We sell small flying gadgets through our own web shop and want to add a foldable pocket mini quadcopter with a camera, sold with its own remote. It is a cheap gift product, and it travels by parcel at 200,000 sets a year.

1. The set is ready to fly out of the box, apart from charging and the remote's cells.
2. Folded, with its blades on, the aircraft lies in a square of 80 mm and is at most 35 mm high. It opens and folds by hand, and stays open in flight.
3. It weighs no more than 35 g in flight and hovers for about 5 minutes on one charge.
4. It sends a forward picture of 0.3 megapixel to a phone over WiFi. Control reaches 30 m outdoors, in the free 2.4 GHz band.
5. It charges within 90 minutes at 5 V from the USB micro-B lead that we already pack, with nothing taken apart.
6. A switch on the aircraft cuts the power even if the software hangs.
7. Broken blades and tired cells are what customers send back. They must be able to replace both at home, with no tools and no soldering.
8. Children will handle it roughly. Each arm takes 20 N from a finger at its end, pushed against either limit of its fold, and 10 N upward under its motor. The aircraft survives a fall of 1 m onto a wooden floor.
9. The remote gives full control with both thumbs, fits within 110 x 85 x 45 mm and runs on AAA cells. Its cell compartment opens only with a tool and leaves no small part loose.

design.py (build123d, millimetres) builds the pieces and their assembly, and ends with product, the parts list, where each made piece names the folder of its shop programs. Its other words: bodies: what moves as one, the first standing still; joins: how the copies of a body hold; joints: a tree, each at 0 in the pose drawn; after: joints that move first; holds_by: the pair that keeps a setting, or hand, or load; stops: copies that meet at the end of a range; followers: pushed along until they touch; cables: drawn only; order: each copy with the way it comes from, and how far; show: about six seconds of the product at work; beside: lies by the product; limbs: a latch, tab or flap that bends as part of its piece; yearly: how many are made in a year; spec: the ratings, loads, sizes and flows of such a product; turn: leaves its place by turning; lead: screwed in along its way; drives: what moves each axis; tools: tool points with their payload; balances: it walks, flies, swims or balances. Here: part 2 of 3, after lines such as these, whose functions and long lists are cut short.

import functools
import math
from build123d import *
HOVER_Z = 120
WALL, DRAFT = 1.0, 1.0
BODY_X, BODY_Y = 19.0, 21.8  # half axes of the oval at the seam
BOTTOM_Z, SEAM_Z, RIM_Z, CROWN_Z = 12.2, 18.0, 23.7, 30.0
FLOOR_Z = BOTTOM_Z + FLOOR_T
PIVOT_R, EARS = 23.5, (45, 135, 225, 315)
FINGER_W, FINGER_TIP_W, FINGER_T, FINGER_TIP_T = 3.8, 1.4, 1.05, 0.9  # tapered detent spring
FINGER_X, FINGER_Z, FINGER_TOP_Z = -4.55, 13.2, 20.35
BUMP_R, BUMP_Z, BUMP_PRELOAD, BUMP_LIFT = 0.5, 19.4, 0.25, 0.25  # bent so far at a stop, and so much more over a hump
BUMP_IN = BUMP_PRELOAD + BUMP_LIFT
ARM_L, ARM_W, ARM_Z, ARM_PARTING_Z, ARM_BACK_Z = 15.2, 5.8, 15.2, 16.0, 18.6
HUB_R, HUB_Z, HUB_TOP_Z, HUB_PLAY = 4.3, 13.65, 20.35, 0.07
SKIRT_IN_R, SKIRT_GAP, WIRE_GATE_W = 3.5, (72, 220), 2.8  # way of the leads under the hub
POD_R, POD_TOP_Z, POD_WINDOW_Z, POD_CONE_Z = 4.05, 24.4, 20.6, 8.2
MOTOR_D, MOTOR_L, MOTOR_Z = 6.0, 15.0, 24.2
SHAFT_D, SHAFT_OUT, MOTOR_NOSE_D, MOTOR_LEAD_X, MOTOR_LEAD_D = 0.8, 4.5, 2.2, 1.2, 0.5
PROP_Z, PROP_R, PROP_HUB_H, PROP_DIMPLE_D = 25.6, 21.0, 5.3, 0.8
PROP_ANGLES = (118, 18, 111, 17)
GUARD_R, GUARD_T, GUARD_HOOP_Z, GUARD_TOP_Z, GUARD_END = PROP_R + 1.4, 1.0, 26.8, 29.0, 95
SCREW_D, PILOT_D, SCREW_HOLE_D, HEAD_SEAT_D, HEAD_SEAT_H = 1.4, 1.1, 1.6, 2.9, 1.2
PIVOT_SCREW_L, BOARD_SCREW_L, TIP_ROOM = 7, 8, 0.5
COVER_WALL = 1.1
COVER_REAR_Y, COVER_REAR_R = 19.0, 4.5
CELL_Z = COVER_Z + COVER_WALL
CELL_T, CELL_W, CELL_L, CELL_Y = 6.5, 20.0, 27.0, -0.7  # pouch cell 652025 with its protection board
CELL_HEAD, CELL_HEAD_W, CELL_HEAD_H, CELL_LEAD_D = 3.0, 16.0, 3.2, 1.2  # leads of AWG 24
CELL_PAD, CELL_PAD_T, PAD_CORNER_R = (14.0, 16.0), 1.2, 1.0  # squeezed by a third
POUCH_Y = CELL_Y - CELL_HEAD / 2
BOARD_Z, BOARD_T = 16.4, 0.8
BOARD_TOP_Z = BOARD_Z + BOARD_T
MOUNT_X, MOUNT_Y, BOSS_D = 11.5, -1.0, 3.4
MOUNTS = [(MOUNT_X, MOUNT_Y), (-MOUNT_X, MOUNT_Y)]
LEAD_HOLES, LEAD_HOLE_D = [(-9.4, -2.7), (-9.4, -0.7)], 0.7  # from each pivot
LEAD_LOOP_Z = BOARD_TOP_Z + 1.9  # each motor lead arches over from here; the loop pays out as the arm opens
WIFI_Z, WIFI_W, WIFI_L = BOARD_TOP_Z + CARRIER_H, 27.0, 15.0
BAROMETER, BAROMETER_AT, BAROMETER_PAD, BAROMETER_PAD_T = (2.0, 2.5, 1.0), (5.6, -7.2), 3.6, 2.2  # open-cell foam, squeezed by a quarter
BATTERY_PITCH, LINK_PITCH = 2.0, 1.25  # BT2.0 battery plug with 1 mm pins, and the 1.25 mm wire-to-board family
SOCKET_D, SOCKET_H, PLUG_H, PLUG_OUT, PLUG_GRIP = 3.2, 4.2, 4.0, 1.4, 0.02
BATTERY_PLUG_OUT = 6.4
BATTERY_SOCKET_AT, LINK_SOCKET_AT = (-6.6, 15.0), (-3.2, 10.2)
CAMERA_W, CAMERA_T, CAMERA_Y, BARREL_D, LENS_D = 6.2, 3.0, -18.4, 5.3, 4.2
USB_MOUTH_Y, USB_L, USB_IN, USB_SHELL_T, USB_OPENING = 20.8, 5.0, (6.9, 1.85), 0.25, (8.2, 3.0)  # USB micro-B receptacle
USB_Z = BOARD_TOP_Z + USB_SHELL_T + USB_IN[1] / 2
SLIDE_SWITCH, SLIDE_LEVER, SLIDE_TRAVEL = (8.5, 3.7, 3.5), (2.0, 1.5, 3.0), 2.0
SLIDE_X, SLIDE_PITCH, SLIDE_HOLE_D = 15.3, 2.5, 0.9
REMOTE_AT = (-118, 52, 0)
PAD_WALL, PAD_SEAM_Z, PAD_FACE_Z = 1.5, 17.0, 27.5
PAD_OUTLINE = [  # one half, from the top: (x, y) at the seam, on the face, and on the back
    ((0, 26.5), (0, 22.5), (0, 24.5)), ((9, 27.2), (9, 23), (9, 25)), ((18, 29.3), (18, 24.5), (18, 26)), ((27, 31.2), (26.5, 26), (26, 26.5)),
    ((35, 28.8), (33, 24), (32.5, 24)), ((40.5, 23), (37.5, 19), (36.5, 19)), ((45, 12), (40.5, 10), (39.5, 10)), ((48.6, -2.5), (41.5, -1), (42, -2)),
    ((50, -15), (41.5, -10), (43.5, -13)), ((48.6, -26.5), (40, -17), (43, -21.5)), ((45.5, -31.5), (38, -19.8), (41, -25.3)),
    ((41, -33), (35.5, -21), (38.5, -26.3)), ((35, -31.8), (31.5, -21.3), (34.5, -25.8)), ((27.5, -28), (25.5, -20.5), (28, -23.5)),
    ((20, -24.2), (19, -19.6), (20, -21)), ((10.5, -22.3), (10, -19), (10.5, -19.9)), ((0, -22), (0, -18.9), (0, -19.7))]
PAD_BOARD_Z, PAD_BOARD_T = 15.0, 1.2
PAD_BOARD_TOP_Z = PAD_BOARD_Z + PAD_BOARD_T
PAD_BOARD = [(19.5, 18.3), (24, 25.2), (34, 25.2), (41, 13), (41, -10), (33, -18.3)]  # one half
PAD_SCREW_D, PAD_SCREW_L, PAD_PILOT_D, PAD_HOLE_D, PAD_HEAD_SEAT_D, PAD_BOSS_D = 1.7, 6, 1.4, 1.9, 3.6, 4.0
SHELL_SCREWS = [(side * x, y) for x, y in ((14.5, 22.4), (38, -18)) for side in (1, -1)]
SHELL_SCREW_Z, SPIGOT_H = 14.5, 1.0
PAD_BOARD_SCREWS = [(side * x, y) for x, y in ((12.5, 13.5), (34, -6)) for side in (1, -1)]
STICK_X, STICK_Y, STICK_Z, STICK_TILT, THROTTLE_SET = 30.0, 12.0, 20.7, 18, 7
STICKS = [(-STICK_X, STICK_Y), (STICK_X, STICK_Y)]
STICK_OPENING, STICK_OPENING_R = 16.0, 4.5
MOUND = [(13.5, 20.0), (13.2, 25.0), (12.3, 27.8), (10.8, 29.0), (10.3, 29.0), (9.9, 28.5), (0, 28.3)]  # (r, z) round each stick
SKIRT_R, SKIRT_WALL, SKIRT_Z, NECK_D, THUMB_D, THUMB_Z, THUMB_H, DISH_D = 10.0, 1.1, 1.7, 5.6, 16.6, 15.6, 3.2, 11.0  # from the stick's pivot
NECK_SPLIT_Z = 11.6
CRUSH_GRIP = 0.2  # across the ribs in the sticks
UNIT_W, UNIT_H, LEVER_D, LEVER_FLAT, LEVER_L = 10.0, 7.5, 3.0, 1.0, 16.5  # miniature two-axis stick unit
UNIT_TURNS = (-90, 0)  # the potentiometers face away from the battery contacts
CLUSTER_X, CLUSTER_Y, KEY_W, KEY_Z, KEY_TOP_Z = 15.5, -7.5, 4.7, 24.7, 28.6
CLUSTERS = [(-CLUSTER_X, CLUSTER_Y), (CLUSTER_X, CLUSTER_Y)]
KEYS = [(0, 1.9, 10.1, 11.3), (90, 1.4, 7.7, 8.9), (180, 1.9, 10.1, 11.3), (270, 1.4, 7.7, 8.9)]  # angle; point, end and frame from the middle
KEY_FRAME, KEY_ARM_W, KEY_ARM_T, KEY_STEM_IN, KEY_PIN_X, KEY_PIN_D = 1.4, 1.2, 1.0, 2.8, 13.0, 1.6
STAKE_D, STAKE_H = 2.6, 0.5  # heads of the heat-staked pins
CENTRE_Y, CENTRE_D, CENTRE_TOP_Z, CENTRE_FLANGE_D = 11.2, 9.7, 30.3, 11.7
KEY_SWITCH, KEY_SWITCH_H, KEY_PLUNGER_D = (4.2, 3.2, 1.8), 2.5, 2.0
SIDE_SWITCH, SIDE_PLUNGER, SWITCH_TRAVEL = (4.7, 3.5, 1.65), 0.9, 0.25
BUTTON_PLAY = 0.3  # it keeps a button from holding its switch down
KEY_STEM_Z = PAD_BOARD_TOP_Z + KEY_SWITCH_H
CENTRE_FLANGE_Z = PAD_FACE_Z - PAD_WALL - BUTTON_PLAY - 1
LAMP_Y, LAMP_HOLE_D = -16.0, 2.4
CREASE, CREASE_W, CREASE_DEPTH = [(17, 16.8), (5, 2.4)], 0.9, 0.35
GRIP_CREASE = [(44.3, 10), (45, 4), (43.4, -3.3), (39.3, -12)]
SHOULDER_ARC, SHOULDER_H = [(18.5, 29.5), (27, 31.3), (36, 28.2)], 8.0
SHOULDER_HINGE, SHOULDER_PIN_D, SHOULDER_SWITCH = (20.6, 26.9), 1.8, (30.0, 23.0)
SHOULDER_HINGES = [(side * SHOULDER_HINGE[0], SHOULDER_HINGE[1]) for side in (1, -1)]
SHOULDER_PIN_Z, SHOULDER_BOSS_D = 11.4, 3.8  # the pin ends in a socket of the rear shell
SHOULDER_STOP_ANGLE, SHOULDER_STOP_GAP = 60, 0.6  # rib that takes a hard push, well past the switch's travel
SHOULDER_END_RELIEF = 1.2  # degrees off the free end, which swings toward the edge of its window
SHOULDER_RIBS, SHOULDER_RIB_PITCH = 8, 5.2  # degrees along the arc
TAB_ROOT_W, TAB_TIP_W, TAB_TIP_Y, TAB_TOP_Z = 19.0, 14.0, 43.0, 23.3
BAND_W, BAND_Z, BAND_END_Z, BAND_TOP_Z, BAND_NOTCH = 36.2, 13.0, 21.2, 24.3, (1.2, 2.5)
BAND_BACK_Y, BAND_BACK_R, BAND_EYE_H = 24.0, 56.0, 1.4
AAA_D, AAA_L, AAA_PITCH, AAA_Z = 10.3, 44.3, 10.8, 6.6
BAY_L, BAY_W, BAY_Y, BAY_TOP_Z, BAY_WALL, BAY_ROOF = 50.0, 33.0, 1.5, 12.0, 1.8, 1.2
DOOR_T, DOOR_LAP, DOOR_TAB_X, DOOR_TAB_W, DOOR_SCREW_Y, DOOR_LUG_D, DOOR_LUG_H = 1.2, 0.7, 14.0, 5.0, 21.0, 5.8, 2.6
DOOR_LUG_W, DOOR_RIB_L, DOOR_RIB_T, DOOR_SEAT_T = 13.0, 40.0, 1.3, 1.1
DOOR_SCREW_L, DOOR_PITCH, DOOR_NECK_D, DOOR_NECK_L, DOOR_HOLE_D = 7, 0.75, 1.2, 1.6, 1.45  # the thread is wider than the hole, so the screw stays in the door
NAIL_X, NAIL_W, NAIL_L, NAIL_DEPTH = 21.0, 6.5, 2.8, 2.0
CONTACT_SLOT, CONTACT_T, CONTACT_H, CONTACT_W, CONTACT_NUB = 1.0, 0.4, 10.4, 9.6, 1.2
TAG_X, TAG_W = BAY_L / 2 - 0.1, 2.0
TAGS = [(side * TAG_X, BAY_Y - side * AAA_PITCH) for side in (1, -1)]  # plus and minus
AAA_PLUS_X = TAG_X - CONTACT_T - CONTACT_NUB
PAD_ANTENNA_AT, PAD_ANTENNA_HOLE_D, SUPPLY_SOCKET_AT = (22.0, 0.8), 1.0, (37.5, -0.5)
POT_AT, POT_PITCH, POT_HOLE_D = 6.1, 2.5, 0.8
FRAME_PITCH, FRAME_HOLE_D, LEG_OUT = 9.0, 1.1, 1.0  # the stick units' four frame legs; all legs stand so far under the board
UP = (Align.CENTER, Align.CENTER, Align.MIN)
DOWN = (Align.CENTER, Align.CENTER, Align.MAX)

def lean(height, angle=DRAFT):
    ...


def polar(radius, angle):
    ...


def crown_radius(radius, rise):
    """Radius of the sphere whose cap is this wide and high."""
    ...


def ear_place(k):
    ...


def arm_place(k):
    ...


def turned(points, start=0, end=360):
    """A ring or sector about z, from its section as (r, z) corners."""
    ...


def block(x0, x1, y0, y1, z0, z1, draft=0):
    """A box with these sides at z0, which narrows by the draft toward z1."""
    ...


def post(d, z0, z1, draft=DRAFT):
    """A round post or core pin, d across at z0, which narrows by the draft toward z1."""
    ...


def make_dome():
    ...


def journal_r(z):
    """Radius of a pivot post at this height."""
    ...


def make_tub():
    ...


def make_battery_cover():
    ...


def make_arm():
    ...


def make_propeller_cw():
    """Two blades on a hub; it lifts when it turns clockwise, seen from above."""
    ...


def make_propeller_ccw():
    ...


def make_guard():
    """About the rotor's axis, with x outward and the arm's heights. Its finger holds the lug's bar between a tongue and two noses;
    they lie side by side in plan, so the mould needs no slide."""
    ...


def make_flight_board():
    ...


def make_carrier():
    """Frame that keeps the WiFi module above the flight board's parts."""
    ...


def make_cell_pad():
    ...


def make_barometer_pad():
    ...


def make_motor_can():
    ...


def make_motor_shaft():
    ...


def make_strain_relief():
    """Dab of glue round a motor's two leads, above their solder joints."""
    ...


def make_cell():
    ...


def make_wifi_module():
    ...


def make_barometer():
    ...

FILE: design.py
def make_camera():
    """Sensor block and lens barrel, looking along z."""
    front = BODY_Y + CAMERA_Y
    with BuildPart() as camera:
        Box(CAMERA_W, CAMERA_W, CAMERA_T, align=DOWN)
        add(turned([(0, 0), (BARREL_D / 2 - 0.4, 0), (BARREL_D / 2 - 0.4, 1.2), (BARREL_D / 2, 1.2), (BARREL_D / 2, front - 0.5), (LENS_D / 2 + 0.2, front - 0.5),
                    (LENS_D / 2 + 0.2, front - 0.1), (LENS_D / 2, front - 0.1), (LENS_D / 2, front - 0.8), (0, front - 0.8)]))
    return camera.part


def make_lens():
    with BuildPart() as lens:
        with BuildSketch(Plane.XZ):
            with BuildLine():
                Polyline((0, 1.3), (0, 0), (LENS_D / 2, 0), (LENS_D / 2, 0.4))
                RadiusArc((LENS_D / 2, 0.4), (0, 1.3), -crown_radius(LENS_D / 2, 0.9))
            make_face()
        revolve(axis=Axis.Z)
    return lens.part


def socket_width(poles, pitch):
    return (poles - 1) * pitch + 3


def plug_section(poles, pitch, grip=0.0):
    with BuildSketch() as section:
        Rectangle(socket_width(poles, pitch) - 1 + grip, SOCKET_D - 1.2 + grip)
        with Locations((0, SOCKET_D / 2 - 0.5)):
            Rectangle(1, 0.5)  # key
    return section.sketch


def socket(poles, pitch):
    """The housing without its pins."""
    with BuildPart() as shell:
        Box(socket_width(poles, pitch), SOCKET_D, SOCKET_H, align=UP)
        extrude(Pos(0, 0, SOCKET_H) * plug_section(poles, pitch), amount=PLUG_OUT - PLUG_H, mode=Mode.SUBTRACT)
    return shell.part


def plug(poles, pitch):
    """It stands on the floor of its socket; the leads leave at the top."""
    with BuildPart() as housing:
        extrude(plug_section(poles, pitch, PLUG_GRIP), amount=PLUG_H)
        with Locations((0, 0, PLUG_H)):
            Box(socket_width(poles, pitch), SOCKET_D - 1, 0.7, align=DOWN)
    return housing.part


def make_battery_plug():
    """Angled plug with a ribbed grip; the leads leave at its +x side."""
    mouth, width = PLUG_H - PLUG_OUT, socket_width(2, BATTERY_PITCH)
    with BuildPart() as housing:
        extrude(plug_section(2, BATTERY_PITCH, PLUG_GRIP), amount=mouth)
        with Locations((0, 0, mouth)):
            Box(width, SOCKET_D - 0.4, BATTERY_PLUG_OUT, align=UP)
        with Locations(*[(0, 0, mouth + BATTERY_PLUG_OUT - 1.5 * n) for n in range(3)]):
            Box(width, SOCKET_D, 0.6, align=DOWN)
    return housing.part


def usb_section(grow):
    """The mouth of a USB micro-B receptacle, with its narrow side from the board."""
    half, rise = USB_IN[0] / 2 + grow, USB_IN[1] / 2 + grow
    corners = [(half, -rise), (half, rise - 0.75), (half - 0.75, rise)]
    with BuildSketch() as section:
        Polygon(*corners, *[(-x, y) for x, y in corners[::-1]], align=None)
        fillet(section.vertices(), 0.2 + grow)
    return section.sketch


def make_charging_socket():
    """From the middle of its mouth; without its legs."""
    with BuildPart() as receptacle:
        extrude(Plane.XZ * usb_section(USB_SHELL_T), amount=USB_L)
        extrude(Plane.XZ * usb_section(0), amount=3.5, mode=Mode.SUBTRACT)
        add(block(-2.5, 2.5, -3.5, -0.8, -0.65, -0.05))  # tongue
    return receptacle.part


def make_slide_switch():
    length, width, height = SLIDE_SWITCH
    with BuildPart() as switch:
        Box(length - 0.4, width - 0.4, height, align=UP)  # base
        with Locations((0, 0, height)):
            Box(length, width, height - 0.8, align=DOWN)  # steel frame folded round it
            Box(SLIDE_LEVER[0] + SLIDE_TRAVEL + 0.2, SLIDE_LEVER[1] + 0.2, 2, mode=Mode.SUBTRACT)
        with Locations(*[(n * SLIDE_PITCH, 0, -1.2) for n in (-1, 0, 1)]):
            Box(0.6, 0.4, 4)
    return switch.part


def make_slide_lever():
    """At the end of its travel where the power is off."""
    with BuildPart() as lever:
        with Locations((-SLIDE_TRAVEL / 2, 0, SLIDE_SWITCH[2] + SLIDE_LEVER[2])):
            Box(*SLIDE_LEVER[:2], SLIDE_LEVER[2] + 0.95, align=DOWN)
    return lever.part


def make_side_switch():
    """Tactile switch that is pressed from +y."""
    with BuildPart() as switch:
        Box(*SIDE_SWITCH, align=UP)
        with Locations((0, SIDE_SWITCH[1] / 2, SIDE_SWITCH[2] / 2)):
            Box(2.7, 2 * (0.6 + SWITCH_TRAVEL), 1.1, mode=Mode.SUBTRACT)
    return switch.part


def make_side_plunger():
    with BuildPart() as plunger:
        with Locations((0, SIDE_SWITCH[1] / 2 + (SIDE_PLUNGER - 0.6) / 2, SIDE_SWITCH[2] / 2)):
            Box(2.6, SIDE_PLUNGER + 0.6, 1.0)
    return plunger.part


def tapping_screw(d, length):
    """Pan-head screw for plastics, with a cross recess."""
    with BuildPart() as screw:
        add(turned([(0, -length), (0.1 * d, -length), (d / 2, 0.8 * d - length), (d / 2, 0), (0.95 * d, 0), (0.95 * d, 0.48 * d), (0.66 * d, 0.83 * d), (0, 0.83 * d)]))
        with Locations((0, 0, 0.83 * d)):
            with PolarLocations(0, 2, angular_range=180):
                Box(d, 0.24 * d, 0.5 * d, align=DOWN, mode=Mode.SUBTRACT)
    return screw.part


# ---- The remote


def pad_ring(column, inset):
    """One of the remote's outlines, mirrored to a whole ring and moved inward by inset."""
    half = [Vector(*row[column]) for row in PAD_OUTLINE]
    ring = half + [Vector(-p.X, p.Y) for p in half[-2:0:-1]]
    ways = [((b - p).normalized() + (p - a).normalized()).normalized() for a, p, b in zip(ring[-1:] + ring, ring, ring[1:] + ring[:1])]
    return [p + Vector(way.Y, -way.X) * inset for p, way in zip(ring, ways)]


@functools.cache
def pillow(front, inset=0.0):
    """The solid body of the front or rear shell, or the room that lies inset within it."""
    seam, flat = pad_ring(0, inset), pad_ring(1 if front else 2, inset / 3)
    depth = PAD_FACE_Z - inset - PAD_SEAM_Z if front else inset - PAD_SEAM_Z
    last = math.radians(78)
    with BuildPart() as body:
        for turn in (last * n / 5 for n in range(6)):
            rise = math.sin(turn) / math.sin(last)
            share = 0.1 * rise + 0.9 * (1 - math.cos(turn)) / (1 - math.cos(last))
            with BuildSketch(Plane.XY.offset(PAD_SEAM_Z + depth * rise)):
                with BuildLine():
                    add(Edge.make_spline([a + (b - a) * share for a, b in zip(seam, flat)], periodic=True, parameters=list(range(len(seam) + 1))))
                make_face()
        loft()
    return body.part


def key_outline(k, grow=0.0):
    """One of the four pointed keys of a cluster."""
    angle, point, end, _ = KEYS[k]
    half, point = KEY_W / 2 + grow, point - grow * math.sqrt(2)
    with BuildSketch() as key:
        Polygon((point, 0), (point + half, -half), (end + grow, -half), (end + grow, half), (point + half, half), align=None, rotation=angle)
        fillet(key.vertices(), 0.6 + grow)
    return key.sketch


def key_stems():
    """Where each key of a cluster presses its switch."""
    return [polar(end - KEY_STEM_IN, angle) for angle, _, end, _ in KEYS]


def shoulder_arc():
    """Centre, radius, and first and last angle of a shoulder button's face."""
    arc = Edge.make_three_point_arc(*SHOULDER_ARC)
    ends = [Vector(*p) - arc.arc_center for p in (SHOULDER_ARC[2], SHOULDER_ARC[0])]
    return arc.arc_center, arc.radius, *[math.degrees(math.atan2(p.Y, p.X)) for p in ends]


def shoulder_place(side):
    return Pos(0, 0, PAD_SEAM_Z) * Rot(0, 0 if side > 0 else 180, 0)


def band_window(grow=0.0):
    """The arched stretch of the top edge that the tab's band fills."""
    half, end = BAND_W / 2 + grow, BAND_W / 2 + grow - 0.1
    with BuildPart() as window:
        with BuildSketch(Plane.XZ.offset(2 - BAND_BACK_Y)):
            with BuildLine():
                arch = ThreePointArc((end, BAND_END_Z + grow), (0, BAND_TOP_Z + grow), (-end, BAND_END_Z + grow))
                Polyline(arch @ 1, (-half, PAD_SEAM_Z), (-end, BAND_Z - grow), (end, BAND_Z - grow), (half, PAD_SEAM_Z), arch @ 0)
            make_face()
        extrude(amount=10, dir=(0, 1, 0))
    return window.part


def edge_windows():
    """Openings in the top edge for the shoulder buttons and the band between them, half in each shell."""
    centre, r, first, last = shoulder_arc()
    h = SHOULDER_H / 2 + 0.2
    with BuildPart() as windows:
        for side in (1, -1):
            with Locations(shoulder_place(side) * Pos(centre)):
                add(turned([(r - 3.2, -h), (r + 2, -h), (r + 2, h), (r - 3.2, h)], first - 0.8, last + 0.8))
            with Locations(shoulder_place(side) * Pos(*SHOULDER_HINGE)):
                add(post(4.6, -h, h, 0))
        add(band_window(0.15))
        add(block(-SHOULDER_HINGE[0], SHOULDER_HINGE[0], BAND_BACK_Y + 1, BAND_BACK_Y + 8, PAD_SEAM_Z - h, PAD_SEAM_Z + h))
    return windows.part


def shoulder_mounts():
    """Each shoulder button's hinge pin on its boss, and the stop behind its free end."""
    centre, r, _, _ = shoulder_arc()
    root, face = PAD_SEAM_Z + SHOULDER_H / 2 + 0.2, r - 1.8 - SHOULDER_STOP_GAP
    tip = SHOULDER_PIN_D / 2 - lean(root - SHOULDER_PIN_Z, 0.55)
    with BuildPart() as mounts:
        with Locations(*SHOULDER_HINGES):
            add(post(SHOULDER_BOSS_D, root, PAD_FACE_Z, -0.6))
        for side in (1, -1):
            with Locations(Pos(side * centre.X, centre.Y) * Rot(0, 0, 90 - side * (90 - SHOULDER_STOP_ANGLE))):
                add(block(face - 2, face + 1, -0.7, 0.7, PAD_SEAM_Z + 1.1, PAD_FACE_Z, -0.6))
                add(block(face, face + 2, -1, 1, PAD_SEAM_Z, root, 0.6), mode=Mode.SUBTRACT)  # above the window the rib joins the wall
        add(pillow(True, PAD_WALL / 2), mode=Mode.INTERSECT)
        with Locations(*SHOULDER_HINGES):
            add(turned([(0, root), (SHOULDER_PIN_D / 2, root), (tip, SHOULDER_PIN_Z + 0.5), (tip - 0.3, SHOULDER_PIN_Z), (0, SHOULDER_PIN_Z)]))
    return mounts.part


def grip_creases():
    """The V groove that runs down the flank of each grip; its upper wall lies along the mould's pull."""
    line, floor = Edge.make_spline([Vector(p) for p in GRIP_CREASE]), pillow(True, CREASE_DEPTH)
    with BuildPart() as creases:
        for at, way in ((line @ (n / 8), line % (n / 8)) for n in range(9)):
            foot = floor.find_intersection_points(Axis((at.X, at.Y, PAD_FACE_Z), (0, 0, -1)))[0][0]
            with BuildSketch(Plane(foot, x_dir=(-way.Y, way.X, 0), z_dir=way)):
                Polygon((0, 0), (3, 1.2), (3, 4), (-0.3, 4), align=None)
        loft()
        mirror(about=Plane.YZ)
    return creases.part


def make_front_shell(staked=True):
    ceiling = PAD_FACE_Z - PAD_WALL
    with BuildPart() as shell:
        add(pillow(True))
        add(grip_creases(), mode=Mode.SUBTRACT)
        with Locations(*STICKS):
            add(turned([(0, MOUND[0][1]), *MOUND]))
        add(pillow(True, PAD_WALL), mode=Mode.SUBTRACT)
        with Locations(*STICKS):
            add(turned([(0, 19), (11.9, 19), (11.6, 24.6), (10.4, 26.8), (8, 27.3), (0, 27.3)]), mode=Mode.SUBTRACT)
        with BuildSketch(Plane.XY.offset(ceiling - 1)):
            with Locations(*STICKS):
                RectangleRounded(STICK_OPENING, STICK_OPENING, STICK_OPENING_R)
            with Locations(*CLUSTERS):
                add([key_outline(k, 0.2) for k in range(4)])
            with Locations((0, CENTRE_Y)):
                Circle(CENTRE_D / 2 + 0.2)
            with Locations((0, LAMP_Y)):
                Circle(LAMP_HOLE_D / 2)
        extrude(amount=5, mode=Mode.SUBTRACT)
        with BuildSketch(Plane.XY.offset(PAD_FACE_Z)):  # the V line round the centre button
            with BuildLine() as line:
                FilletPolyline(*CREASE, *[(-x, y) for x, y in CREASE[::-1]], radius=4)
            trace(line.line, CREASE_W)
        extrude(amount=-CREASE_DEPTH, mode=Mode.SUBTRACT)
        add(edge_windows(), mode=Mode.SUBTRACT)
        add(shoulder_mounts())
        for places, end in ((SHELL_SCREWS, PAD_SEAM_Z - SPIGOT_H), (PAD_BOARD_SCREWS, PAD_BOARD_TOP_Z)):
            with Locations(*places):
                add(post(PAD_BOSS_D, end, ceiling + 0.5, -0.6))
                add(post(PAD_PILOT_D, end, end + PAD_SCREW_L, 0.55), mode=Mode.SUBTRACT)
        with Locations(*CLUSTERS):  # pins for the key clusters
            with GridLocations(2 * KEY_PIN_X, 0, 2, 1):
                add(post(KEY_PIN_D + 1.2, ceiling + 0.3, KEY_Z + KEY_ARM_T))
                add(post(KEY_PIN_D, ceiling, KEY_Z - (STAKE_H if staked else STAKE_H * (STAKE_D / KEY_PIN_D) ** 2), 0))
                if staked:
                    add(post(STAKE_D, KEY_Z, KEY_Z - STAKE_H, 0))
    return shell.part


def door_outline(grow=0.0):
    with BuildSketch() as outline:
        with Locations((0, BAY_Y)):
            RectangleRounded(BAY_L + 2 * (DOOR_LAP + grow), BAY_W + 2 * (DOOR_LAP + grow), 1 + grow)
    return outline.sketch


def door_lug(grow, z0, z1):
    """The wide tongue that carries the door's screw."""
    r, half, root = DOOR_LUG_D / 2 + grow, DOOR_LUG_W / 2 + grow, BAY_Y + BAY_W / 2 - 1
    apex = DOOR_SCREW_Y + r * math.sqrt(2)
    with BuildPart() as lug:
        with BuildSketch(Plane.XY.offset(z0)) as plan:
            Polygon((half, root), (half, apex - half), (0, apex), (-half, apex - half), (-half, root), align=None)
            fillet(plan.vertices().sort_by(Axis.Y)[-1], r)
        extrude(amount=z1 - z0, taper=DRAFT)
    return lug.part


def nail_notch(grow, z0):
    """The hollow in which a nail gets under the door's edge."""
    edge = BAY_Y + BAY_W / 2
    return block(NAIL_X - NAIL_W / 2 - grow, NAIL_X + NAIL_W / 2 + grow, edge - 0.3, edge + NAIL_L + grow, z0, NAIL_DEPTH + grow, DRAFT)


def bay_room():
    return block(-BAY_L / 2, BAY_L / 2, BAY_Y - BAY_W / 2, BAY_Y + BAY_W / 2, BAY_TOP_Z, -1, -0.6)


def door_tab_gaps():
    """Gaps in the bay's wall that take the door's tabs."""
    near, half = BAY_Y - BAY_W / 2, DOOR_TAB_W / 2 + 0.2
    with BuildPart() as gaps:
        with GridLocations(2 * DOOR_TAB_X, 0, 2, 1):
            add(block(-half, half, near - BAY_WALL - 0.3, near + 0.3, PAD_WALL, BAY_TOP_Z + BAY_ROOF + 1, -0.6))
            add(block(-half, half, near - DOOR_LAP - 0.15, near + 0.3, DOOR_T, PAD_WALL))
    return gaps.part


def edge_posts():
    """Sockets for the shoulder buttons' pins, and webs from the upper screw bosses to the wall."""
    top, r = PAD_SEAM_Z - SHOULDER_H / 2 - 0.2, SHOULDER_PIN_D / 2
    with BuildPart() as posts:
        with Locations(*SHOULDER_HINGES):
            add(post(SHOULDER_BOSS_D, top, 0, -0.6))
        with Locations(*SHELL_SCREWS[:2]):
            add(block(-0.6, 0.6, 2.4, 8, 0, top - 0.2, 0.55))
        add(pillow(False, PAD_WALL / 2), mode=Mode.INTERSECT)
        with Locations(*SHOULDER_HINGES):
            add(turned([(0, top), (r + 0.4, top), (r, top - 0.4), (r - 0.04, top - 4), (0, top - 4)]), mode=Mode.SUBTRACT)
    return posts.part


def make_rear_shell():
    near, roof = BAY_Y - BAY_W / 2, BAY_TOP_Z + BAY_ROOF
    with BuildPart() as shell:
        add(pillow(False))
        add(pillow(False, PAD_WALL), mode=Mode.SUBTRACT)
        add(edge_windows(), mode=Mode.SUBTRACT)
        add(block(-BAY_L / 2 - BAY_WALL, BAY_L / 2 + BAY_WALL, near - BAY_WALL, near + BAY_W + BAY_WALL, DOOR_T - 0.2, roof, DRAFT))
        with Locations(*SHELL_SCREWS):
            add(post(PAD_HEAD_SEAT_D + 2.8, 1, PAD_SEAM_Z, 0.6))
        add(door_lug(1.1, PAD_WALL - 0.1, DOOR_LUG_H + 1.1))
        add(nail_notch(1.2, 1))
        with Locations((0, DOOR_SCREW_Y)):
            add(post(PAD_BOSS_D, DOOR_LUG_H, DOOR_LUG_H + DOOR_SCREW_L + 0.8))
        add(edge_posts())
        add(bay_room(), mode=Mode.SUBTRACT)
        extrude(door_outline(0.15), amount=DOOR_T, mode=Mode.SUBTRACT)
        add(door_lug(0.2, -0.1, DOOR_LUG_H), mode=Mode.SUBTRACT)
        add(nail_notch(0, -0.1), mode=Mode.SUBTRACT)
        with Locations((0, DOOR_SCREW_Y)):
            add(post(PAD_PILOT_D, DOOR_LUG_H - 0.1, DOOR_LUG_H + DOOR_SCREW_L - 0.3, 0.55), mode=Mode.SUBTRACT)
        with Locations(*SHELL_SCREWS):
            add(post(PAD_HEAD_SEAT_D, SHELL_SCREW_Z, -0.1, -0.6), mode=Mode.SUBTRACT)
            add(post(PAD_HOLE_D, SHELL_SCREW_Z - 1, PAD_SEAM_Z, 0), mode=Mode.SUBTRACT)
            add(post(PAD_BOSS_D + 0.15, PAD_SEAM_Z - SPIGOT_H, PAD_SEAM_Z + 0.1, -5), mode=Mode.SUBTRACT)
        with Locations((0, BAY_Y)):
            with PolarLocations(0, 2):  # slots for the contacts, and a way for each end contact's tag
                x = BAY_L / 2 - CONTACT_SLOT
                for y0, y1 in ((-BAY_W / 2 - 0.3, 1.5 - BAY_W / 2), (-AAA_PITCH / 2 - 1.6, 1.6 - AAA_PITCH / 2), (BAY_W / 2 - 1.5, BAY_W / 2 + 0.3)):
                    add(block(x - 1.1, x, y0, y1, BAY_TOP_Z, AAA_Z - 3, 0.6))
                side = AAA_PITCH + CONTACT_W / 2 + 0.05
                for y0, y1 in ((-AAA_PITCH / 2 - 0.5, 0.5 - AAA_PITCH / 2), (side, BAY_W / 2 + 0.4), (-BAY_W / 2 - 0.4, -side)):
                    add(block(x - 0.5, BAY_L / 2 + 0.3, y0, y1, BAY_TOP_Z, AAA_Z - 2.9, 0.6))
                add(block(x, BAY_L / 2, -AAA_PITCH - 1.3, 1.3 - AAA_PITCH, BAY_TOP_Z - 0.1, roof + 1), mode=Mode.SUBTRACT)
        add(door_tab_gaps(), mode=Mode.SUBTRACT)
    return shell.part


def make_battery_door():
    edge, rib = BAY_Y - BAY_W / 2 - DOOR_LAP, BAY_Y + BAY_W / 2 - 0.2
    with BuildPart() as door:
        extrude(door_outline(), amount=DOOR_T)
        add(block(-DOOR_RIB_L / 2, DOOR_RIB_L / 2, rib - DOOR_RIB_T, rib, DOOR_T, DOOR_LUG_H, DRAFT))  # spreads the lug's load along the edge
        add(door_lug(0, 0, DOOR_LUG_H))
        with Locations((0, DOOR_SCREW_Y)):
            add(post(PAD_HEAD_SEAT_D, 0, DOOR_LUG_H - DOOR_SEAT_T), mode=Mode.SUBTRACT)
            add(post(DOOR_HOLE_D, 0, DOOR_LUG_H, 0), mode=Mode.SUBTRACT)
        with BuildSketch(Plane.YZ.offset(-DOOR_TAB_X), Plane.YZ.offset(DOOR_TAB_X)):
            Polygon((edge, DOOR_T), (edge + 1.1, DOOR_T), (edge + 1.0, PAD_WALL + 1.1), (edge - 1.2, PAD_WALL + 1.1), (edge - 1.2, PAD_WALL + 0.4),
                    (edge - 0.9, PAD_WALL + 0.1), (edge, PAD_WALL + 0.1), align=None)
        extrude(amount=DOOR_TAB_W / 2, both=True)
    return door.part


def lever_section(grow=0.0):
    with BuildSketch() as section:
        Circle(LEVER_D / 2 + grow)
        Rectangle(LEVER_D + 1, 2 * (LEVER_FLAT + grow), mode=Mode.INTERSECT)
    return section.sketch


def lever_socket():
    """It clears the lever, and grips its flats with four crush ribs."""
    with BuildSketch() as hole:
        add(lever_section(0.05))
        with GridLocations(1.2, 2 * LEVER_FLAT - CRUSH_GRIP + 0.8, 2, 2):
            Circle(0.4, mode=Mode.SUBTRACT)
    return hole.sketch


def make_stick_skirt():
    """About the stick's pivot. It goes on from inside, and the cap from outside."""
    inner, neck = SKIRT_R - SKIRT_WALL, NECK_D / 2
    on = lambda radius, z: (math.sqrt(radius**2 - z**2), z)
    root = (neck, math.sqrt(SKIRT_R**2 - neck**2))
    with BuildPart() as skirt:
        with BuildSketch(Plane.XZ):
            with BuildLine():
                RadiusArc((0, inner), on(inner, SKIRT_Z), inner)
                Line(on(inner, SKIRT_Z), on(SKIRT_R, SKIRT_Z))
                RadiusArc(on(SKIRT_R, SKIRT_Z), root, -SKIRT_R)
                Polyline(root, (neck - 0.04, NECK_SPLIT_Z), (0, NECK_SPLIT_Z), (0, inner))
            make_face()
        revolve(axis=Axis.Z)
        extrude(lever_socket(), amount=LEVER_L, mode=Mode.SUBTRACT)
    return skirt.part


def make_stick_cap():
    """About the stick's pivot."""
    top, neck = THUMB_Z + THUMB_H, NECK_D / 2
    with BuildPart() as cap:
        with BuildSketch(Plane.XZ):
            with BuildLine():
                Polyline((0, top - 0.9), (0, NECK_SPLIT_Z), (neck - 0.04, NECK_SPLIT_Z), (neck + 0.04, THUMB_Z + 0.4), (neck + 0.6, THUMB_Z + 0.9),
                         (THUMB_D / 2 - 2.2, THUMB_Z + 1.2), (THUMB_D / 2 - 1.4, THUMB_Z), (THUMB_D / 2 - 0.4, THUMB_Z), (THUMB_D / 2, THUMB_Z + 0.7))
                RadiusArc((THUMB_D / 2, THUMB_Z + 0.7), (DISH_D / 2, top), -3.4)
                RadiusArc((DISH_D / 2, top), (0, top - 0.9), crown_radius(DISH_D / 2, 0.9))
            make_face()
        revolve(axis=Axis.Z)
        extrude(lever_socket(), amount=LEVER_L, mode=Mode.SUBTRACT)
        for radius, count in ((2.0, 6), (3.9, 12)):  # pips for the thumb
            with Locations((0, 0, top - 1.05 + 0.9 * (2 * radius / DISH_D) ** 2)):
                with PolarLocations(radius, count, 180 / count):
                    Cone(0.5, 0.25, 0.45, align=UP)
    return cap.part


def make_key_cluster():
    width, length = 2 * KEYS[0][3], 2 * KEYS[1][3]
    with BuildPart() as cluster:
        with BuildSketch(Plane.XY.offset(KEY_Z)):  # frame, and a spring arm to each key
            RectangleRounded(width + 2 * KEY_FRAME, length + 2 * KEY_FRAME, 3 + KEY_FRAME)
            with GridLocations(2 * KEY_PIN_X, 0, 2, 1):
                Circle(KEY_PIN_D / 2 + 1.1)
            RectangleRounded(width, length, 3, mode=Mode.SUBTRACT)
            with GridLocations(2 * KEY_PIN_X, 0, 2, 1):
                Circle(KEY_PIN_D / 2 + 0.08, mode=Mode.SUBTRACT)
            for k, at in enumerate(key_stems()):
                with Locations(at):
                    Rectangle(KEY_ARM_W, KEYS[k - 1][3] + 0.3, KEYS[k][0], (Align.CENTER, Align.MIN))
        extrude(amount=KEY_ARM_T)
        for k in range(4):
            loft([Pos(0, 0, KEY_Z) * key_outline(k), Pos(0, 0, KEY_TOP_Z) * key_outline(k, -lean(KEY_TOP_Z - KEY_Z))], ruled=True)
        fillet(cluster.edges().group_by(Axis.Z)[-1], 0.4)
        with Locations(*key_stems()):
            add(post(2.0, KEY_Z, KEY_STEM_Z))
    return cluster.part


def make_centre_button():
    r, flange, shoulder = CENTRE_D / 2, CENTRE_FLANGE_Z, PAD_FACE_Z + 0.8
    with BuildPart() as button:
        with BuildSketch(Plane.XZ):
            with BuildLine():
                Polyline((0, CENTRE_TOP_Z), (0, KEY_STEM_Z), (0.85, KEY_STEM_Z), (1.0, CENTRE_TOP_Z - 1.4), (2.4, CENTRE_TOP_Z - 1.7), (r - 1.25, shoulder - 0.5),
                         (r - 1.2, flange), (CENTRE_FLANGE_D / 2, flange), (CENTRE_FLANGE_D / 2 - 0.02, flange + 1), (r, flange + 1), (r - 0.04, shoulder))
                RadiusArc((r - 0.04, shoulder), (0, CENTRE_TOP_Z), -crown_radius(r - 0.04, CENTRE_TOP_Z - shoulder))
            make_face()
        revolve(axis=Axis.Z)
    return button.part

def make_shoulder_button():
    """The right one, about the seam; turned over, it is the left one."""
    centre, r, first, last = shoulder_arc()
    h, tip = SHOULDER_H / 2, SHOULDER_SWITCH[1] + SIDE_SWITCH[1] / 2 + SIDE_PLUNGER
    end = first + SHOULDER_END_RELIEF
    with BuildPart() as button:
        with Locations(centre):
            add(turned([(r - 1.8, 0), (r - 1.75, -h), (r - 0.6, -h), (r - 0.15, -h + 0.8), (r + 0.1, 0), (r - 0.15, h - 0.8), (r - 0.6, h), (r - 1.75, h)], end, last))
            with PolarLocations(r - 0.5, SHOULDER_RIBS, first + 5, SHOULDER_RIBS * SHOULDER_RIB_PITCH):  # ribs for the finger
                add(turned([(0, 0.3 - h), (0.5, 0.3 - h), (0.85, 0), (0.5, h - 0.3), (0, h - 0.3)]))
            for start, front in ((end, r - 1.7), (first - 5, r - 1.7 - BUTTON_PLAY)):  # tail behind the wall
                add(turned([(r - 3.1, -0.6), (front, -0.6), (front, 0.6), (r - 3.1, 0.6)], start, first + 7))
        with Locations(SHOULDER_HINGE):  # hinge eye and finger to the switch
            add(turned([(0, -h), (2.0, -h), (2.05, 0), (2.0, h), (0, h)]))
            bore = SHOULDER_PIN_D / 2 + 0.1
            add(turned([(0, -h), (bore + 0.4, -h), (bore + 0.05, 0.4 - h), (bore, 0), (bore + 0.05, h - 0.4), (bore + 0.4, h), (0, h)]), mode=Mode.SUBTRACT)
        add(block(SHOULDER_SWITCH[0] - 0.7, SHOULDER_SWITCH[0] + 0.7, tip, tip + 4, -0.7, 0.7))
    return button.part


def tab_body(inset, z):
    """The tab, or the pocket that lies inset within it, from z up."""
    root, tip = (TAB_ROOT_W / 2 - inset, BAND_BACK_Y + 1 + inset / 2), (TAB_TIP_W / 2 - inset, TAB_TIP_Y - inset)
    with BuildPart() as body:
        with BuildSketch(Plane.XY.offset(z)) as plan:
            Polygon(root, tip, (-tip[0], tip[1]), (-root[0], root[1]), align=None)
            fillet(plan.vertices().group_by(Axis.Y)[-1], 1)
        extrude(amount=TAB_TOP_Z - z - inset, taper=DRAFT)
    return body.part


def make_top_tab():
    """A tab on a band that lies flush in the top edge. Two eyes over the screw bosses hold it."""
    back, (x, y) = BAND_BACK_R - lean(BAND_TOP_Z - PAD_SEAM_Z, 0.6), SHELL_SCREWS[0]
    with BuildPart() as tab:
        add([pillow(True), pillow(False)])
        add(band_window(), mode=Mode.INTERSECT)
        with Locations((0, BAND_BACK_Y + BAND_BACK_R)):
            add(turned([(0, 2 * PAD_SEAM_Z - BAND_TOP_Z), (back, 2 * PAD_SEAM_Z - BAND_TOP_Z), (BAND_BACK_R, PAD_SEAM_Z), (back, BAND_TOP_Z), (0, BAND_TOP_Z)]),
                mode=Mode.INTERSECT)
        add(tab_body(0, PAD_SEAM_Z))
        add(tab_body(PAD_WALL, BAND_Z - 1), mode=Mode.SUBTRACT)
        with Locations((0, BAND_BACK_Y)):
            with GridLocations(TAB_ROOT_W + BAND_NOTCH[0], 0, 2, 1):
                add(block(-BAND_NOTCH[0] / 2, BAND_NOTCH[0] / 2, -1, 5, BAND_Z, BAND_Z + BAND_NOTCH[1], DRAFT), mode=Mode.SUBTRACT)
        with BuildSketch(Plane.XY.offset(PAD_SEAM_Z)):
            with Locations((x, y), (-x, y)):
                Circle(PAD_BOSS_D / 2 + 1.2)
                Rectangle(PAD_BOSS_D + 1, 4.6, align=(Align.CENTER, Align.MIN))
                Circle(PAD_BOSS_D / 2 + 0.12, mode=Mode.SUBTRACT)
        extrude(amount=BAND_EYE_H)
    return tab.part


def remote_board_outline():
    return PAD_BOARD[::-1] + [(-x, y) for x, y in PAD_BOARD]


def pot_legs():
    """The three legs of each of a stick unit's two potentiometers."""
    legs = [n * POT_PITCH for n in (-1, 0, 1)]
    return [(POT_AT, leg) for leg in legs], [(leg, -POT_AT) for leg in legs]


def pot_holes():
    return [[tuple((Pos(*at) * Rot(0, 0, turn) * Pos(*leg)).position)[:2] for leg in legs] for at, turn in zip(STICKS, UNIT_TURNS) for legs in pot_legs()]


def frame_holes():
    return [[(x + a * FRAME_PITCH / 2, y + b * FRAME_PITCH / 2) for a in (1, -1) for b in (1, -1)] for x, y in STICKS]


def make_remote_board():
    with BuildPart() as board:
        with BuildSketch():
            Polygon(*remote_board_outline(), align=None)
            with Locations(*PAD_BOARD_SCREWS):
                Circle(PAD_HOLE_D / 2, mode=Mode.SUBTRACT)
            with Locations(PAD_ANTENNA_AT):
                Circle(PAD_ANTENNA_HOLE_D / 2, mode=Mode.SUBTRACT)
            with Locations(*[at for holes in frame_holes() for at in holes]):
                Circle(FRAME_HOLE_D / 2, mode=Mode.SUBTRACT)
            with Locations(*[at for holes in pot_holes() for at in holes]):
                Circle(POT_HOLE_D / 2, mode=Mode.SUBTRACT)
        extrude(amount=PAD_BOARD_T)
    return board.part


# ---- Bought parts of the remote


def make_stick_unit():
    """Steel gimbal case on four frame legs, with a potentiometer on each axis, about its pivot. Its rim stops the lever. No one maker's sizes."""
    with BuildPart() as unit:
        with Locations((0, 0, PAD_BOARD_TOP_Z - STICK_Z)):
            Box(UNIT_W, UNIT_W, UNIT_H, align=UP)
        with BuildSketch(Plane.YZ.offset(UNIT_W / 2), Plane.XZ.offset(UNIT_W / 2)):
            Circle(3.2)
            Rectangle(6.4, STICK_Z - PAD_BOARD_TOP_Z, align=(Align.CENTER, Align.MAX))
        extrude(amount=2.1)
        with BuildSketch(Plane.XY.offset(PAD_BOARD_TOP_Z - STICK_Z)):
            with GridLocations(FRAME_PITCH, FRAME_PITCH, 2, 2):
                Rectangle(0.8, 0.4)
            with Locations(*[leg for legs in pot_legs() for leg in legs]):
                Rectangle(0.4, 0.4)
        extrude(amount=-PAD_BOARD_T - LEG_OUT)
        Sphere(3.25, mode=Mode.SUBTRACT)
        Cone(1.7, 3.3, 3.1, align=UP, mode=Mode.SUBTRACT)
    return unit.part


def make_stick_yoke():
    with BuildPart() as yoke:
        Sphere(3.2)
        Sphere(2.35, mode=Mode.SUBTRACT)
        Box(8, 2 * LEVER_FLAT + 0.1, 4, align=UP, mode=Mode.SUBTRACT)
        with Locations((0, 0, 1.2)):
            Box(8, 8, 4, align=UP, mode=Mode.SUBTRACT)
    return yoke.part


def make_stick_lever():
    with BuildPart() as lever:
        Sphere(2.3)
        extrude(lever_section(), amount=LEVER_L)
    return lever.part


def make_door_screw():
    """Captive: its shank is relieved under the head."""
    with BuildPart() as screw:
        add(tapping_screw(PAD_SCREW_D, DOOR_SCREW_L))
        add(turned([(DOOR_NECK_D / 2, 0), (DOOR_NECK_D / 2, -DOOR_NECK_L), (PAD_SCREW_D, -DOOR_NECK_L), (PAD_SCREW_D, 0)]), mode=Mode.SUBTRACT)
    return screw.part


def make_key_switch():
    with BuildPart() as switch:
        Box(*KEY_SWITCH, align=UP)
        with Locations((0, 0, KEY_SWITCH[2])):
            Cylinder(KEY_PLUNGER_D / 2 + 0.2, 0.6 + SWITCH_TRAVEL, align=DOWN, mode=Mode.SUBTRACT)
    return switch.part


def make_key_plunger():
    with BuildPart() as plunger:
        with Locations((0, 0, KEY_SWITCH_H)):
            Cylinder(KEY_PLUNGER_D / 2, KEY_SWITCH_H - KEY_SWITCH[2] + 0.6, align=DOWN)
    return plunger.part


def make_aaa_cell():
    """From the minus end."""
    with BuildPart() as cell:
        Cylinder(AAA_D / 2, AAA_L - 1.2, align=UP)
        chamfer(cell.edges().filter_by(GeomType.CIRCLE), 0.4)
        Cylinder(1.85, AAA_L, align=UP)
    return cell.part


def contact(poles):
    """Plate at the bay's +x end, with a nub for each plus (1) and a conical spring for each minus (-1), in order of rising y."""
    back, width = TAG_X, CONTACT_W + (len(poles) - 1) * AAA_PITCH
    with BuildPart() as plate:
        add(block(back - CONTACT_T, back, -width / 2, width / 2, -CONTACT_H / 2, CONTACT_H / 2))
        with GridLocations(0, width - 0.8, 1, 2):  # barbs
            add(block(BAY_L / 2 - CONTACT_SLOT - 0.05, BAY_L / 2 + 0.05, -0.3, 0.3, -1.5, 1.5))
        if len(poles) == 1:  # solder tag
            add(block(back - CONTACT_T, back, -TAG_W / 2, TAG_W / 2, 0, BAY_TOP_Z + BAY_ROOF + 1.1 - AAA_Z))
        for k, pole in enumerate(poles):
            reach = back - CONTACT_T - (AAA_PLUS_X if pole > 0 else AAA_L - AAA_PLUS_X)
            with Locations(Pos(back - CONTACT_T, (k - (len(poles) - 1) / 2) * AAA_PITCH, 0) * Rot(0, -90, 0)):
                add(turned([(0, 0), (2.2, 0), (1.5, reach), (0, reach)] if pole > 0 else [(2.7, 0), (3.2, 0), (2.0, reach), (1.5, reach)]))
    return plate.part


def rotor_place(k, z):
    return AIRCRAFT * Pos((arm_place(k) * Pos(ARM_L, 0, z)).position) * Rot(0, 0, PROP_ANGLES[k])


AIRCRAFT = Pos(0, 0, HOVER_Z)
EAR_PLACES, ARM_PLACES = [AIRCRAFT * ear_place(k) for k in range(4)], [AIRCRAFT * arm_place(k) for k in range(4)]
BATTERY_SOCKET = AIRCRAFT * Pos(*BATTERY_SOCKET_AT, BOARD_Z) * Rot(180, 0, 0)
LINK_SOCKET = AIRCRAFT * Pos(*LINK_SOCKET_AT, BOARD_TOP_Z)
PLUGGED = Pos(0, 0, SOCKET_H + PLUG_OUT - PLUG_H)
POWER_SWITCH = AIRCRAFT * Pos(SLIDE_X, 0, BOARD_Z) * Rot(0, 0, -90) * Rot(180, 0, 0)
CAMERA = AIRCRAFT * Pos(0, CAMERA_Y, SEAM_Z) * Rot(90, 0, 0)
REMOTE = Pos(*REMOTE_AT)
GUARD_PLACES = [Pos(x, -10, GUARD_TOP_Z) * Rot(180, 0, 0) for x in (-164, -134, -104, -74)]  # each lies on its hoop
STICK_PLACES = [REMOTE * Pos(*at, STICK_Z) for at in STICKS]
STICK_SET = [STICK_PLACES[0] * Rot(THROTTLE_SET, 0, 0), STICK_PLACES[1]]
CLUSTER_PLACES = [REMOTE * Pos(*at) for at in CLUSTERS]
KEY_SWITCHES = [(x + dx, y + dy) for x, y in CLUSTERS for dx, dy in key_stems()] + [(0, CENTRE_Y)]
SHOULDER_SWITCHES = [(side * SHOULDER_SWITCH[0], SHOULDER_SWITCH[1]) for side in (1, -1)]
SIDE_SWITCHES = [REMOTE * Pos(*at, PAD_BOARD_TOP_Z) for at in SHOULDER_SWITCHES]
BAY = REMOTE * Pos(0, BAY_Y, AAA_Z)
SUPPLY_SOCKET = REMOTE * Pos(*SUPPLY_SOCKET_AT, PAD_BOARD_Z) * Rot(180, 0, 0)

if __name__ == "__main__":
    arm, can, shaft = make_arm(), make_motor_can(), make_motor_shaft()
    cw, ccw, guard, relief = make_propeller_cw(), make_propeller_ccw(), make_guard(), make_strain_relief()
    pivot_screw, board_screw = tapping_screw(SCREW_D, PIVOT_SCREW_L), tapping_screw(SCREW_D, BOARD_SCREW_L)
    side_switch, side_plunger = make_side_switch(), make_side_plunger()
    cap, unit, lever, cluster, shoulder = make_stick_cap(), make_stick_unit(), make_stick_lever(), make_key_cluster(), make_shoulder_button()
    skirt, yoke = make_stick_skirt(), make_stick_yoke()
    key_switch, key_plunger, aaa, bridge = make_key_switch(), make_key_plunger(), make_aaa_cell(), contact((-1, 1))
    pad_screw = tapping_screw(PAD_SCREW_D, PAD_SCREW_L)
    assembly = Compound(children=[
        AIRCRAFT * make_tub(),  # Tub-1
        AIRCRAFT * make_dome(),  # Dome-1
        AIRCRAFT * make_battery_cover(),  # Battery cover-1
        *[place * arm for place in ARM_PLACES],  # Arm
        *[place * Pos(ARM_L, 0, MOTOR_Z) * can for place in ARM_PLACES[0::2]],  # Motor can CCW
        *[place * Pos(ARM_L, 0, MOTOR_Z) * can for place in ARM_PLACES[1::2]],  # Motor can CW
        *[rotor_place(k, MOTOR_Z) * shaft for k in (0, 2)],  # Motor shaft CCW
        *[rotor_place(k, MOTOR_Z) * shaft for k in (1, 3)],  # Motor shaft CW
        *[rotor_place(k, PROP_Z) * ccw for k in (0, 2)],  # Propeller CCW
        *[rotor_place(k, PROP_Z) * cw for k in (1, 3)],  # Propeller CW
        *[place * guard for place in GUARD_PLACES],  # Guard
        *[place * Pos(0, 0, BOTTOM_Z + HEAD_SEAT_H) * Rot(180, 0, 0) * pivot_screw for place in EAR_PLACES],  # Pivot screw
        AIRCRAFT * Pos(0, 0, BOARD_Z) * make_flight_board(),  # Flight board-1
        *[place * Pos(LEAD_HOLES[0][0], (LEAD_HOLES[0][1] + LEAD_HOLES[1][1]) / 2, BOARD_TOP_Z) * relief for place in EAR_PLACES],  # Strain relief
        AIRCRAFT * Pos(0, MOUNT_Y, BOARD_TOP_Z) * make_carrier(),  # Carrier-1
        AIRCRAFT * Pos(0, MOUNT_Y, WIFI_Z) * make_wifi_module(),  # WiFi module-1
        *[AIRCRAFT * Pos(*at, WIFI_Z + BOARD_T) * board_screw for at in MOUNTS],  # Board screw
        AIRCRAFT * Pos(*BAROMETER_AT, BOARD_TOP_Z) * make_barometer(),  # Barometer-1
        AIRCRAFT * Pos(*BAROMETER_AT, WIFI_Z - WALL - BAROMETER_PAD_T) * make_barometer_pad(),  # Barometer pad-1
        CAMERA * make_camera(),  # Camera-1
        CAMERA * Pos(0, 0, BODY_Y + CAMERA_Y - 0.8) * make_lens(),  # Camera lens-1
        POWER_SWITCH * make_slide_switch(),  # Power switch-1
        POWER_SWITCH * make_slide_lever(),  # Power lever-1
        AIRCRAFT * Pos(0, USB_MOUTH_Y, USB_Z) * make_charging_socket(),  # Charging socket-1
        BATTERY_SOCKET * socket(2, BATTERY_PITCH),  # Battery socket-1
        BATTERY_SOCKET * PLUGGED * make_battery_plug(),  # Battery plug-1
        LINK_SOCKET * socket(3, LINK_PITCH),  # Link socket-1
        LINK_SOCKET * PLUGGED * plug(3, LINK_PITCH),  # Link plug-1
        AIRCRAFT * Pos(0, CELL_Y, CELL_Z) * make_cell(),  # Cell-1
        AIRCRAFT * Pos(0, POUCH_Y, FLOOR_Z - WALL - CELL_PAD_T) * make_cell_pad(),  # Cell pad-1
        REMOTE * make_rear_shell(),  # Rear shell-1
        REMOTE * make_front_shell(),  # Front shell-1
        REMOTE * make_top_tab(),  # Top tab-1
        *[REMOTE * shoulder_place(side) * shoulder for side in (1, -1)],  # Shoulder button
        REMOTE * Pos(0, CENTRE_Y) * make_centre_button(),  # Centre button-1
        *[place * cluster for place in CLUSTER_PLACES],  # Key cluster
        REMOTE * Pos(0, 0, PAD_BOARD_Z) * make_remote_board(),  # Remote board-1
        *[REMOTE * Pos(*at, PAD_BOARD_TOP_Z) * key_switch for at in KEY_SWITCHES],  # Key switch
        *[REMOTE * Pos(*at, PAD_BOARD_TOP_Z) * key_plunger for at in KEY_SWITCHES],  # Key plunger
        *[place * side_switch for place in SIDE_SWITCHES],  # Side switch
        *[place * side_plunger for place in SIDE_SWITCHES],  # Side plunger
        SUPPLY_SOCKET * socket(2, LINK_PITCH),  # Supply socket-1
        SUPPLY_SOCKET * PLUGGED * plug(2, LINK_PITCH),  # Supply plug-1
        STICK_PLACES[0] * Rot(0, 0, UNIT_TURNS[0]) * unit,  # Throttle unit-1
        STICK_SET[0] * lever,  # Throttle lever-1
        STICK_SET[0] * yoke,  # Throttle yoke-1
        STICK_PLACES[1] * Rot(0, 0, UNIT_TURNS[1]) * unit,  # Stick unit-1
        STICK_SET[1] * lever,  # Stick lever-1
        STICK_SET[1] * yoke,  # Stick yoke-1
        *[place * skirt for place in STICK_SET],  # Stick skirt
        *[place * cap for place in STICK_SET],  # Stick cap
        BAY * Pos(0, AAA_PITCH / 2) * bridge,  # Bridge contact-1
        BAY * Pos(0, -AAA_PITCH / 2) * Rot(0, 180, 0) * bridge,  # Bridge contact-2
        BAY * Pos(0, -AAA_PITCH) * contact((1,)),  # Plus contact-1
        BAY * Pos(0, AAA_PITCH) * Rot(0, 0, 180) * contact((-1,)),  # Minus contact-1
        *[BAY * Pos(0, row * AAA_PITCH) * Rot(0, way * 90, 0) * Pos(0, 0, AAA_PLUS_X - AAA_L) * aaa for row, way in ((1, 1), (0, -1), (-1, 1))],  # AAA cell
        REMOTE * make_battery_door(),  # Battery door-1
        *[REMOTE * Pos(*at, PAD_BOARD_Z) * Rot(180, 0, 0) * pad_screw for at in PAD_BOARD_SCREWS],  # Remote screw
        *[REMOTE * Pos(*at, SHELL_SCREW_Z) * Rot(180, 0, 0) * pad_screw for at in SHELL_SCREWS],  # Remote screw
        REMOTE * Pos(0, DOOR_SCREW_Y, DOOR_LUG_H - DOOR_SEAT_T) * Rot(180, 0, 0) * make_door_screw(),  # Door screw-1
    ])


def point(place, x=0.0, y=0.0, z=0.0):
    return [round(v, 3) for v in (place * Pos(x, y, z)).position]


def stop(body, place, at, way):
    """A point of a cable and its direction there, given in a place's own frame."""
    return [body, point(place, *at), [round(v, 3) for v in (Rot(place.orientation) * Pos(*way)).position.normalized()]]


def copies(piece, *numbers):
    return [f"{piece}-{n}" for n in numbers]


def motor_lead(k, j):
    """Out of the pod's bottom, up between the ribs, under the arm, round the post, and in a slack loop over the board's edge."""
    arm, ear, link = ARM_PLACES[k], EAR_PLACES[k], f"{CORNERS[k]} arm"
    y, z, r, rise = 0.6 * j - 0.3, FLOOR_Z + 0.95 + 0.6 * j, (journal_r(FLOOR_Z) + SKIRT_IN_R) / 2, ARM_L - POD_R - 0.4
    cap, gap_y, (hole_x, hole_y) = MOTOR_Z - MOTOR_L + 0.4, -2.4, LEAD_HOLES[j]
    round_post = lambda angle: ((*polar(r, angle), z), (*polar(1, angle + 90), 0))
    on_arm = [((ARM_L - MOTOR_LEAD_X + 0.2, y, cap), (0, 0, -1)), ((ARM_L - 2.72, y, cap - 1.75), (-1, 0, 0)), ((rise, y, cap), (0, 0, 1)),
              ((rise, y, ARM_Z - 0.8), (0, 0, 1)), ((rise - 1.9, y, ARM_PARTING_Z + 0.3), (-1, 0, 0)), ((HUB_R + 0.1, -0.3, z), (-1, 0, 0)),
              round_post(16), round_post(75)]
    gap_x = -6.4 + 0.5 * j
    span = (hole_x - gap_x, hole_y - gap_y, 0)
    on_body = [round_post(191), ((-4.45, gap_y, z), (-1, 0, 0)), ((gap_x, gap_y, BOARD_Z + 0.4), (0, 0, 1)), ((gap_x, gap_y, LEAD_LOOP_Z), (0, 0, 1)),
               (((gap_x + hole_x) / 2, (gap_y + hole_y) / 2, LEAD_LOOP_Z + math.hypot(*span) / 2), span),
               ((hole_x, hole_y, LEAD_LOOP_Z), (0, 0, -1)), ((hole_x, hole_y, BOARD_TOP_Z), (0, 0, -1))]
    return {"d": MOTOR_LEAD_D, "finish": LEAD_COLOURS[k % 2][j] + " plastic", "through": [stop(link, arm, *p) for p in on_arm] + [stop("body", ear, *p) for p in on_body]}


def wire(d, colour, *stops, place=AIRCRAFT):
    return {"d": d, "finish": colour + " plastic", "through": [stop("body", place, *p) for p in stops]}


def cell_lead(j):
    """Along the cell's head, and back in a loop to the plug; it is long enough to lay the cell beside the aircraft."""
    head, up, (x, y) = CELL_Z + 0.4 + CELL_HEAD_H, (CELL_LEAD_D + 0.05) * j, BATTERY_SOCKET_AT
    near, far, high, low = CELL_Y + CELL_L / 2 - CELL_HEAD + 0.8, COVER_REAR_Y - COVER_WALL - 0.8, head + 1.1 + up, CELL_Z + 1.3 + up
    return wire(CELL_LEAD_D, ("black", "red")[j], ((-2.5 - 4.5 * j, near, head), (1, 0, 0.6)), ((1.5, near, high), (1, 0, 0)), ((5.9, near, high), (1, 0, 0)),
                ((9.6, (near + far) / 2, (high + low) / 2), (0, 1, -0.5)), ((5.9, far, low), (-1, 0, 0)), ((x + socket_width(2, BATTERY_PITCH) / 2, y, low), (-1, 0, 0)))


def supply_lead(j):
    """From a contact's tag, in a slack loop through the right grip, to the plug; the shells can lie side by side while it is plugged in."""
    (x, y), roof, z = TAGS[j], BAY_TOP_Z + BAY_ROOF + 0.6, 7 + j
    start = [((x, y, roof), (1, -0.3, 0))] if j == 0 else [((x + CONTACT_T, y, roof), (1, -0.5, 0)), ((0, -2, roof), (1, -0.2, 0)), ((25.5, -6, roof), (1, -0.5, 0))]
    end = (SUPPLY_SOCKET_AT[0] + (0.5 - j) * LINK_PITCH, SUPPLY_SOCKET_AT[1], PAD_BOARD_Z - SOCKET_H - PLUG_OUT)
    return wire(0.8, ("red", "black")[j], *start, ((30.5 + j, -13, 11), (0.2, -1, -0.6)), ((32, -21, z), (0.4, -1, 0)), ((38, -25, z), (1, 0, 0)), ((43.5, -18, z), (0, 1, 0)),
                ((end[0] + 1.5, end[1] - 5, 4.5), (-0.4, 1, 0)), (end, (0, 0, 1)), place=REMOTE)


def key_limb(n):
    """A key on its spring arm, which bends where it leaves the frame."""
    k, (angle, near, far, _) = n % 4, KEYS[n % 4]
    turn, root = Rot(0, 0, angle), KEYS[n % 4 - 1][3]
    stem, half = far - KEY_STEM_IN, KEY_W / 2 + 0.1
    corners = [point(turn, near - 0.1, -half, KEY_STEM_Z - 0.1), point(turn, far + 0.1, half, KEY_TOP_Z + 0.1)]
    place = CLUSTER_PLACES[n // 4] * turn
    return {"name": f"key {n + 1}", "of": f"Key cluster-{n // 4 + 1}", "box": [list(map(f, *corners)) for f in (min, max)],
            "at": point(place, stem, root, KEY_Z + KEY_ARM_T / 2), "axis": [*polar(1, angle), 0], "range": [0, round(math.degrees(SWITCH_TRAVEL / root), 1)],
            "with": [f"Key plunger-{n + 1}"]}


def detent_limb(k):
    """The finger that presses its bump on the hub's track."""
    x, y = point(ear_place(k), FINGER_X - 0.7)[:2]
    swing = math.degrees(BUMP_IN / (BUMP_Z - FINGER_Z))
    return {"name": f"{CORNERS[k]} detent", "of": "Tub-1", "box": [[x - 1.8, y - 1.8, FLOOR_Z + 0.2], [x + 1.8, y + 1.8, FINGER_TOP_Z + 0.1]],
            "at": point(EAR_PLACES[k], FINGER_X - FINGER_T / 2, 0, FINGER_Z), "axis": [*polar(1, EARS[k] - 90), 0], "range": [0, round(swing, 1)]}


CORNERS = ("rear left", "rear right", "front right", "front left")
PROPELLERS, CANS, SHAFTS = [[f"{piece} {hand}-{n}" for n in (1, 2) for hand in ("CCW", "CW")] for piece in ("Propeller", "Motor can", "Motor shaft")]
UNITS, YOKES, LEVERS = [[f"{kind} {part}-1" for kind in ("Throttle", "Stick")] for part in ("unit", "yoke", "lever")]
CONTACTS = ["Bridge contact-1", "Bridge contact-2", "Plus contact-1", "Minus contact-1"]
SPIN = (1, -1, 1, -1)
LEAD_COLOURS = (("white", "black"), ("red", "blue"))
SLATE, BLACK, YELLOW = "#323b47 plastic", "#15191c plastic", "#f2cf55 plastic"
MOTORS = {hand: f"coreless motor 6 x 15, shaft 0.8, 3.7 V, 50000 rpm, {kind}"
          for hand, kind in (("CW", "clockwise, red and blue leads"), ("CCW", "anticlockwise, white and black leads"))}
SLIDE_SWITCH_NAME = "slide switch SPDT, 8.5 x 3.7, 2 mm travel, lever 3"
SIDE_SWITCH_NAME, KEY_SWITCH_NAME = "tactile switch 4.7 x 3.5, side push, surface mount, 1.6 N", "tactile switch 4.2 x 3.2 x 2.5, surface mount, 1.6 N"
STICK_UNITS = {kind: f"two-axis stick unit 10 x 10, 2 x 10 kOhm, metal lever, {axes}"
               for kind, axes in (("Throttle", "one axis with a friction brake and one with a centring spring"), ("Stick", "both axes with centring springs"))}
CAMERA_NAME = "camera module 0.3 MP with lens and flex, 3.3 V 0.1 W"
ABOVE, BELOW = [0, 0, 1], [0, 0, -1]
STICK_WAYS = [[0, *polar(1, 90 + THROTTLE_SET)], ABOVE]
SHOULDER_SWING = round(math.degrees(SWITCH_TRAVEL / (SHOULDER_SWITCH[0] - SHOULDER_HINGE[0])), 1)


def made(name, material, finish, **more):
    return {name: {"folder": name.lower().replace(" ", "_"), "material": material, "finish": finish, **more}}
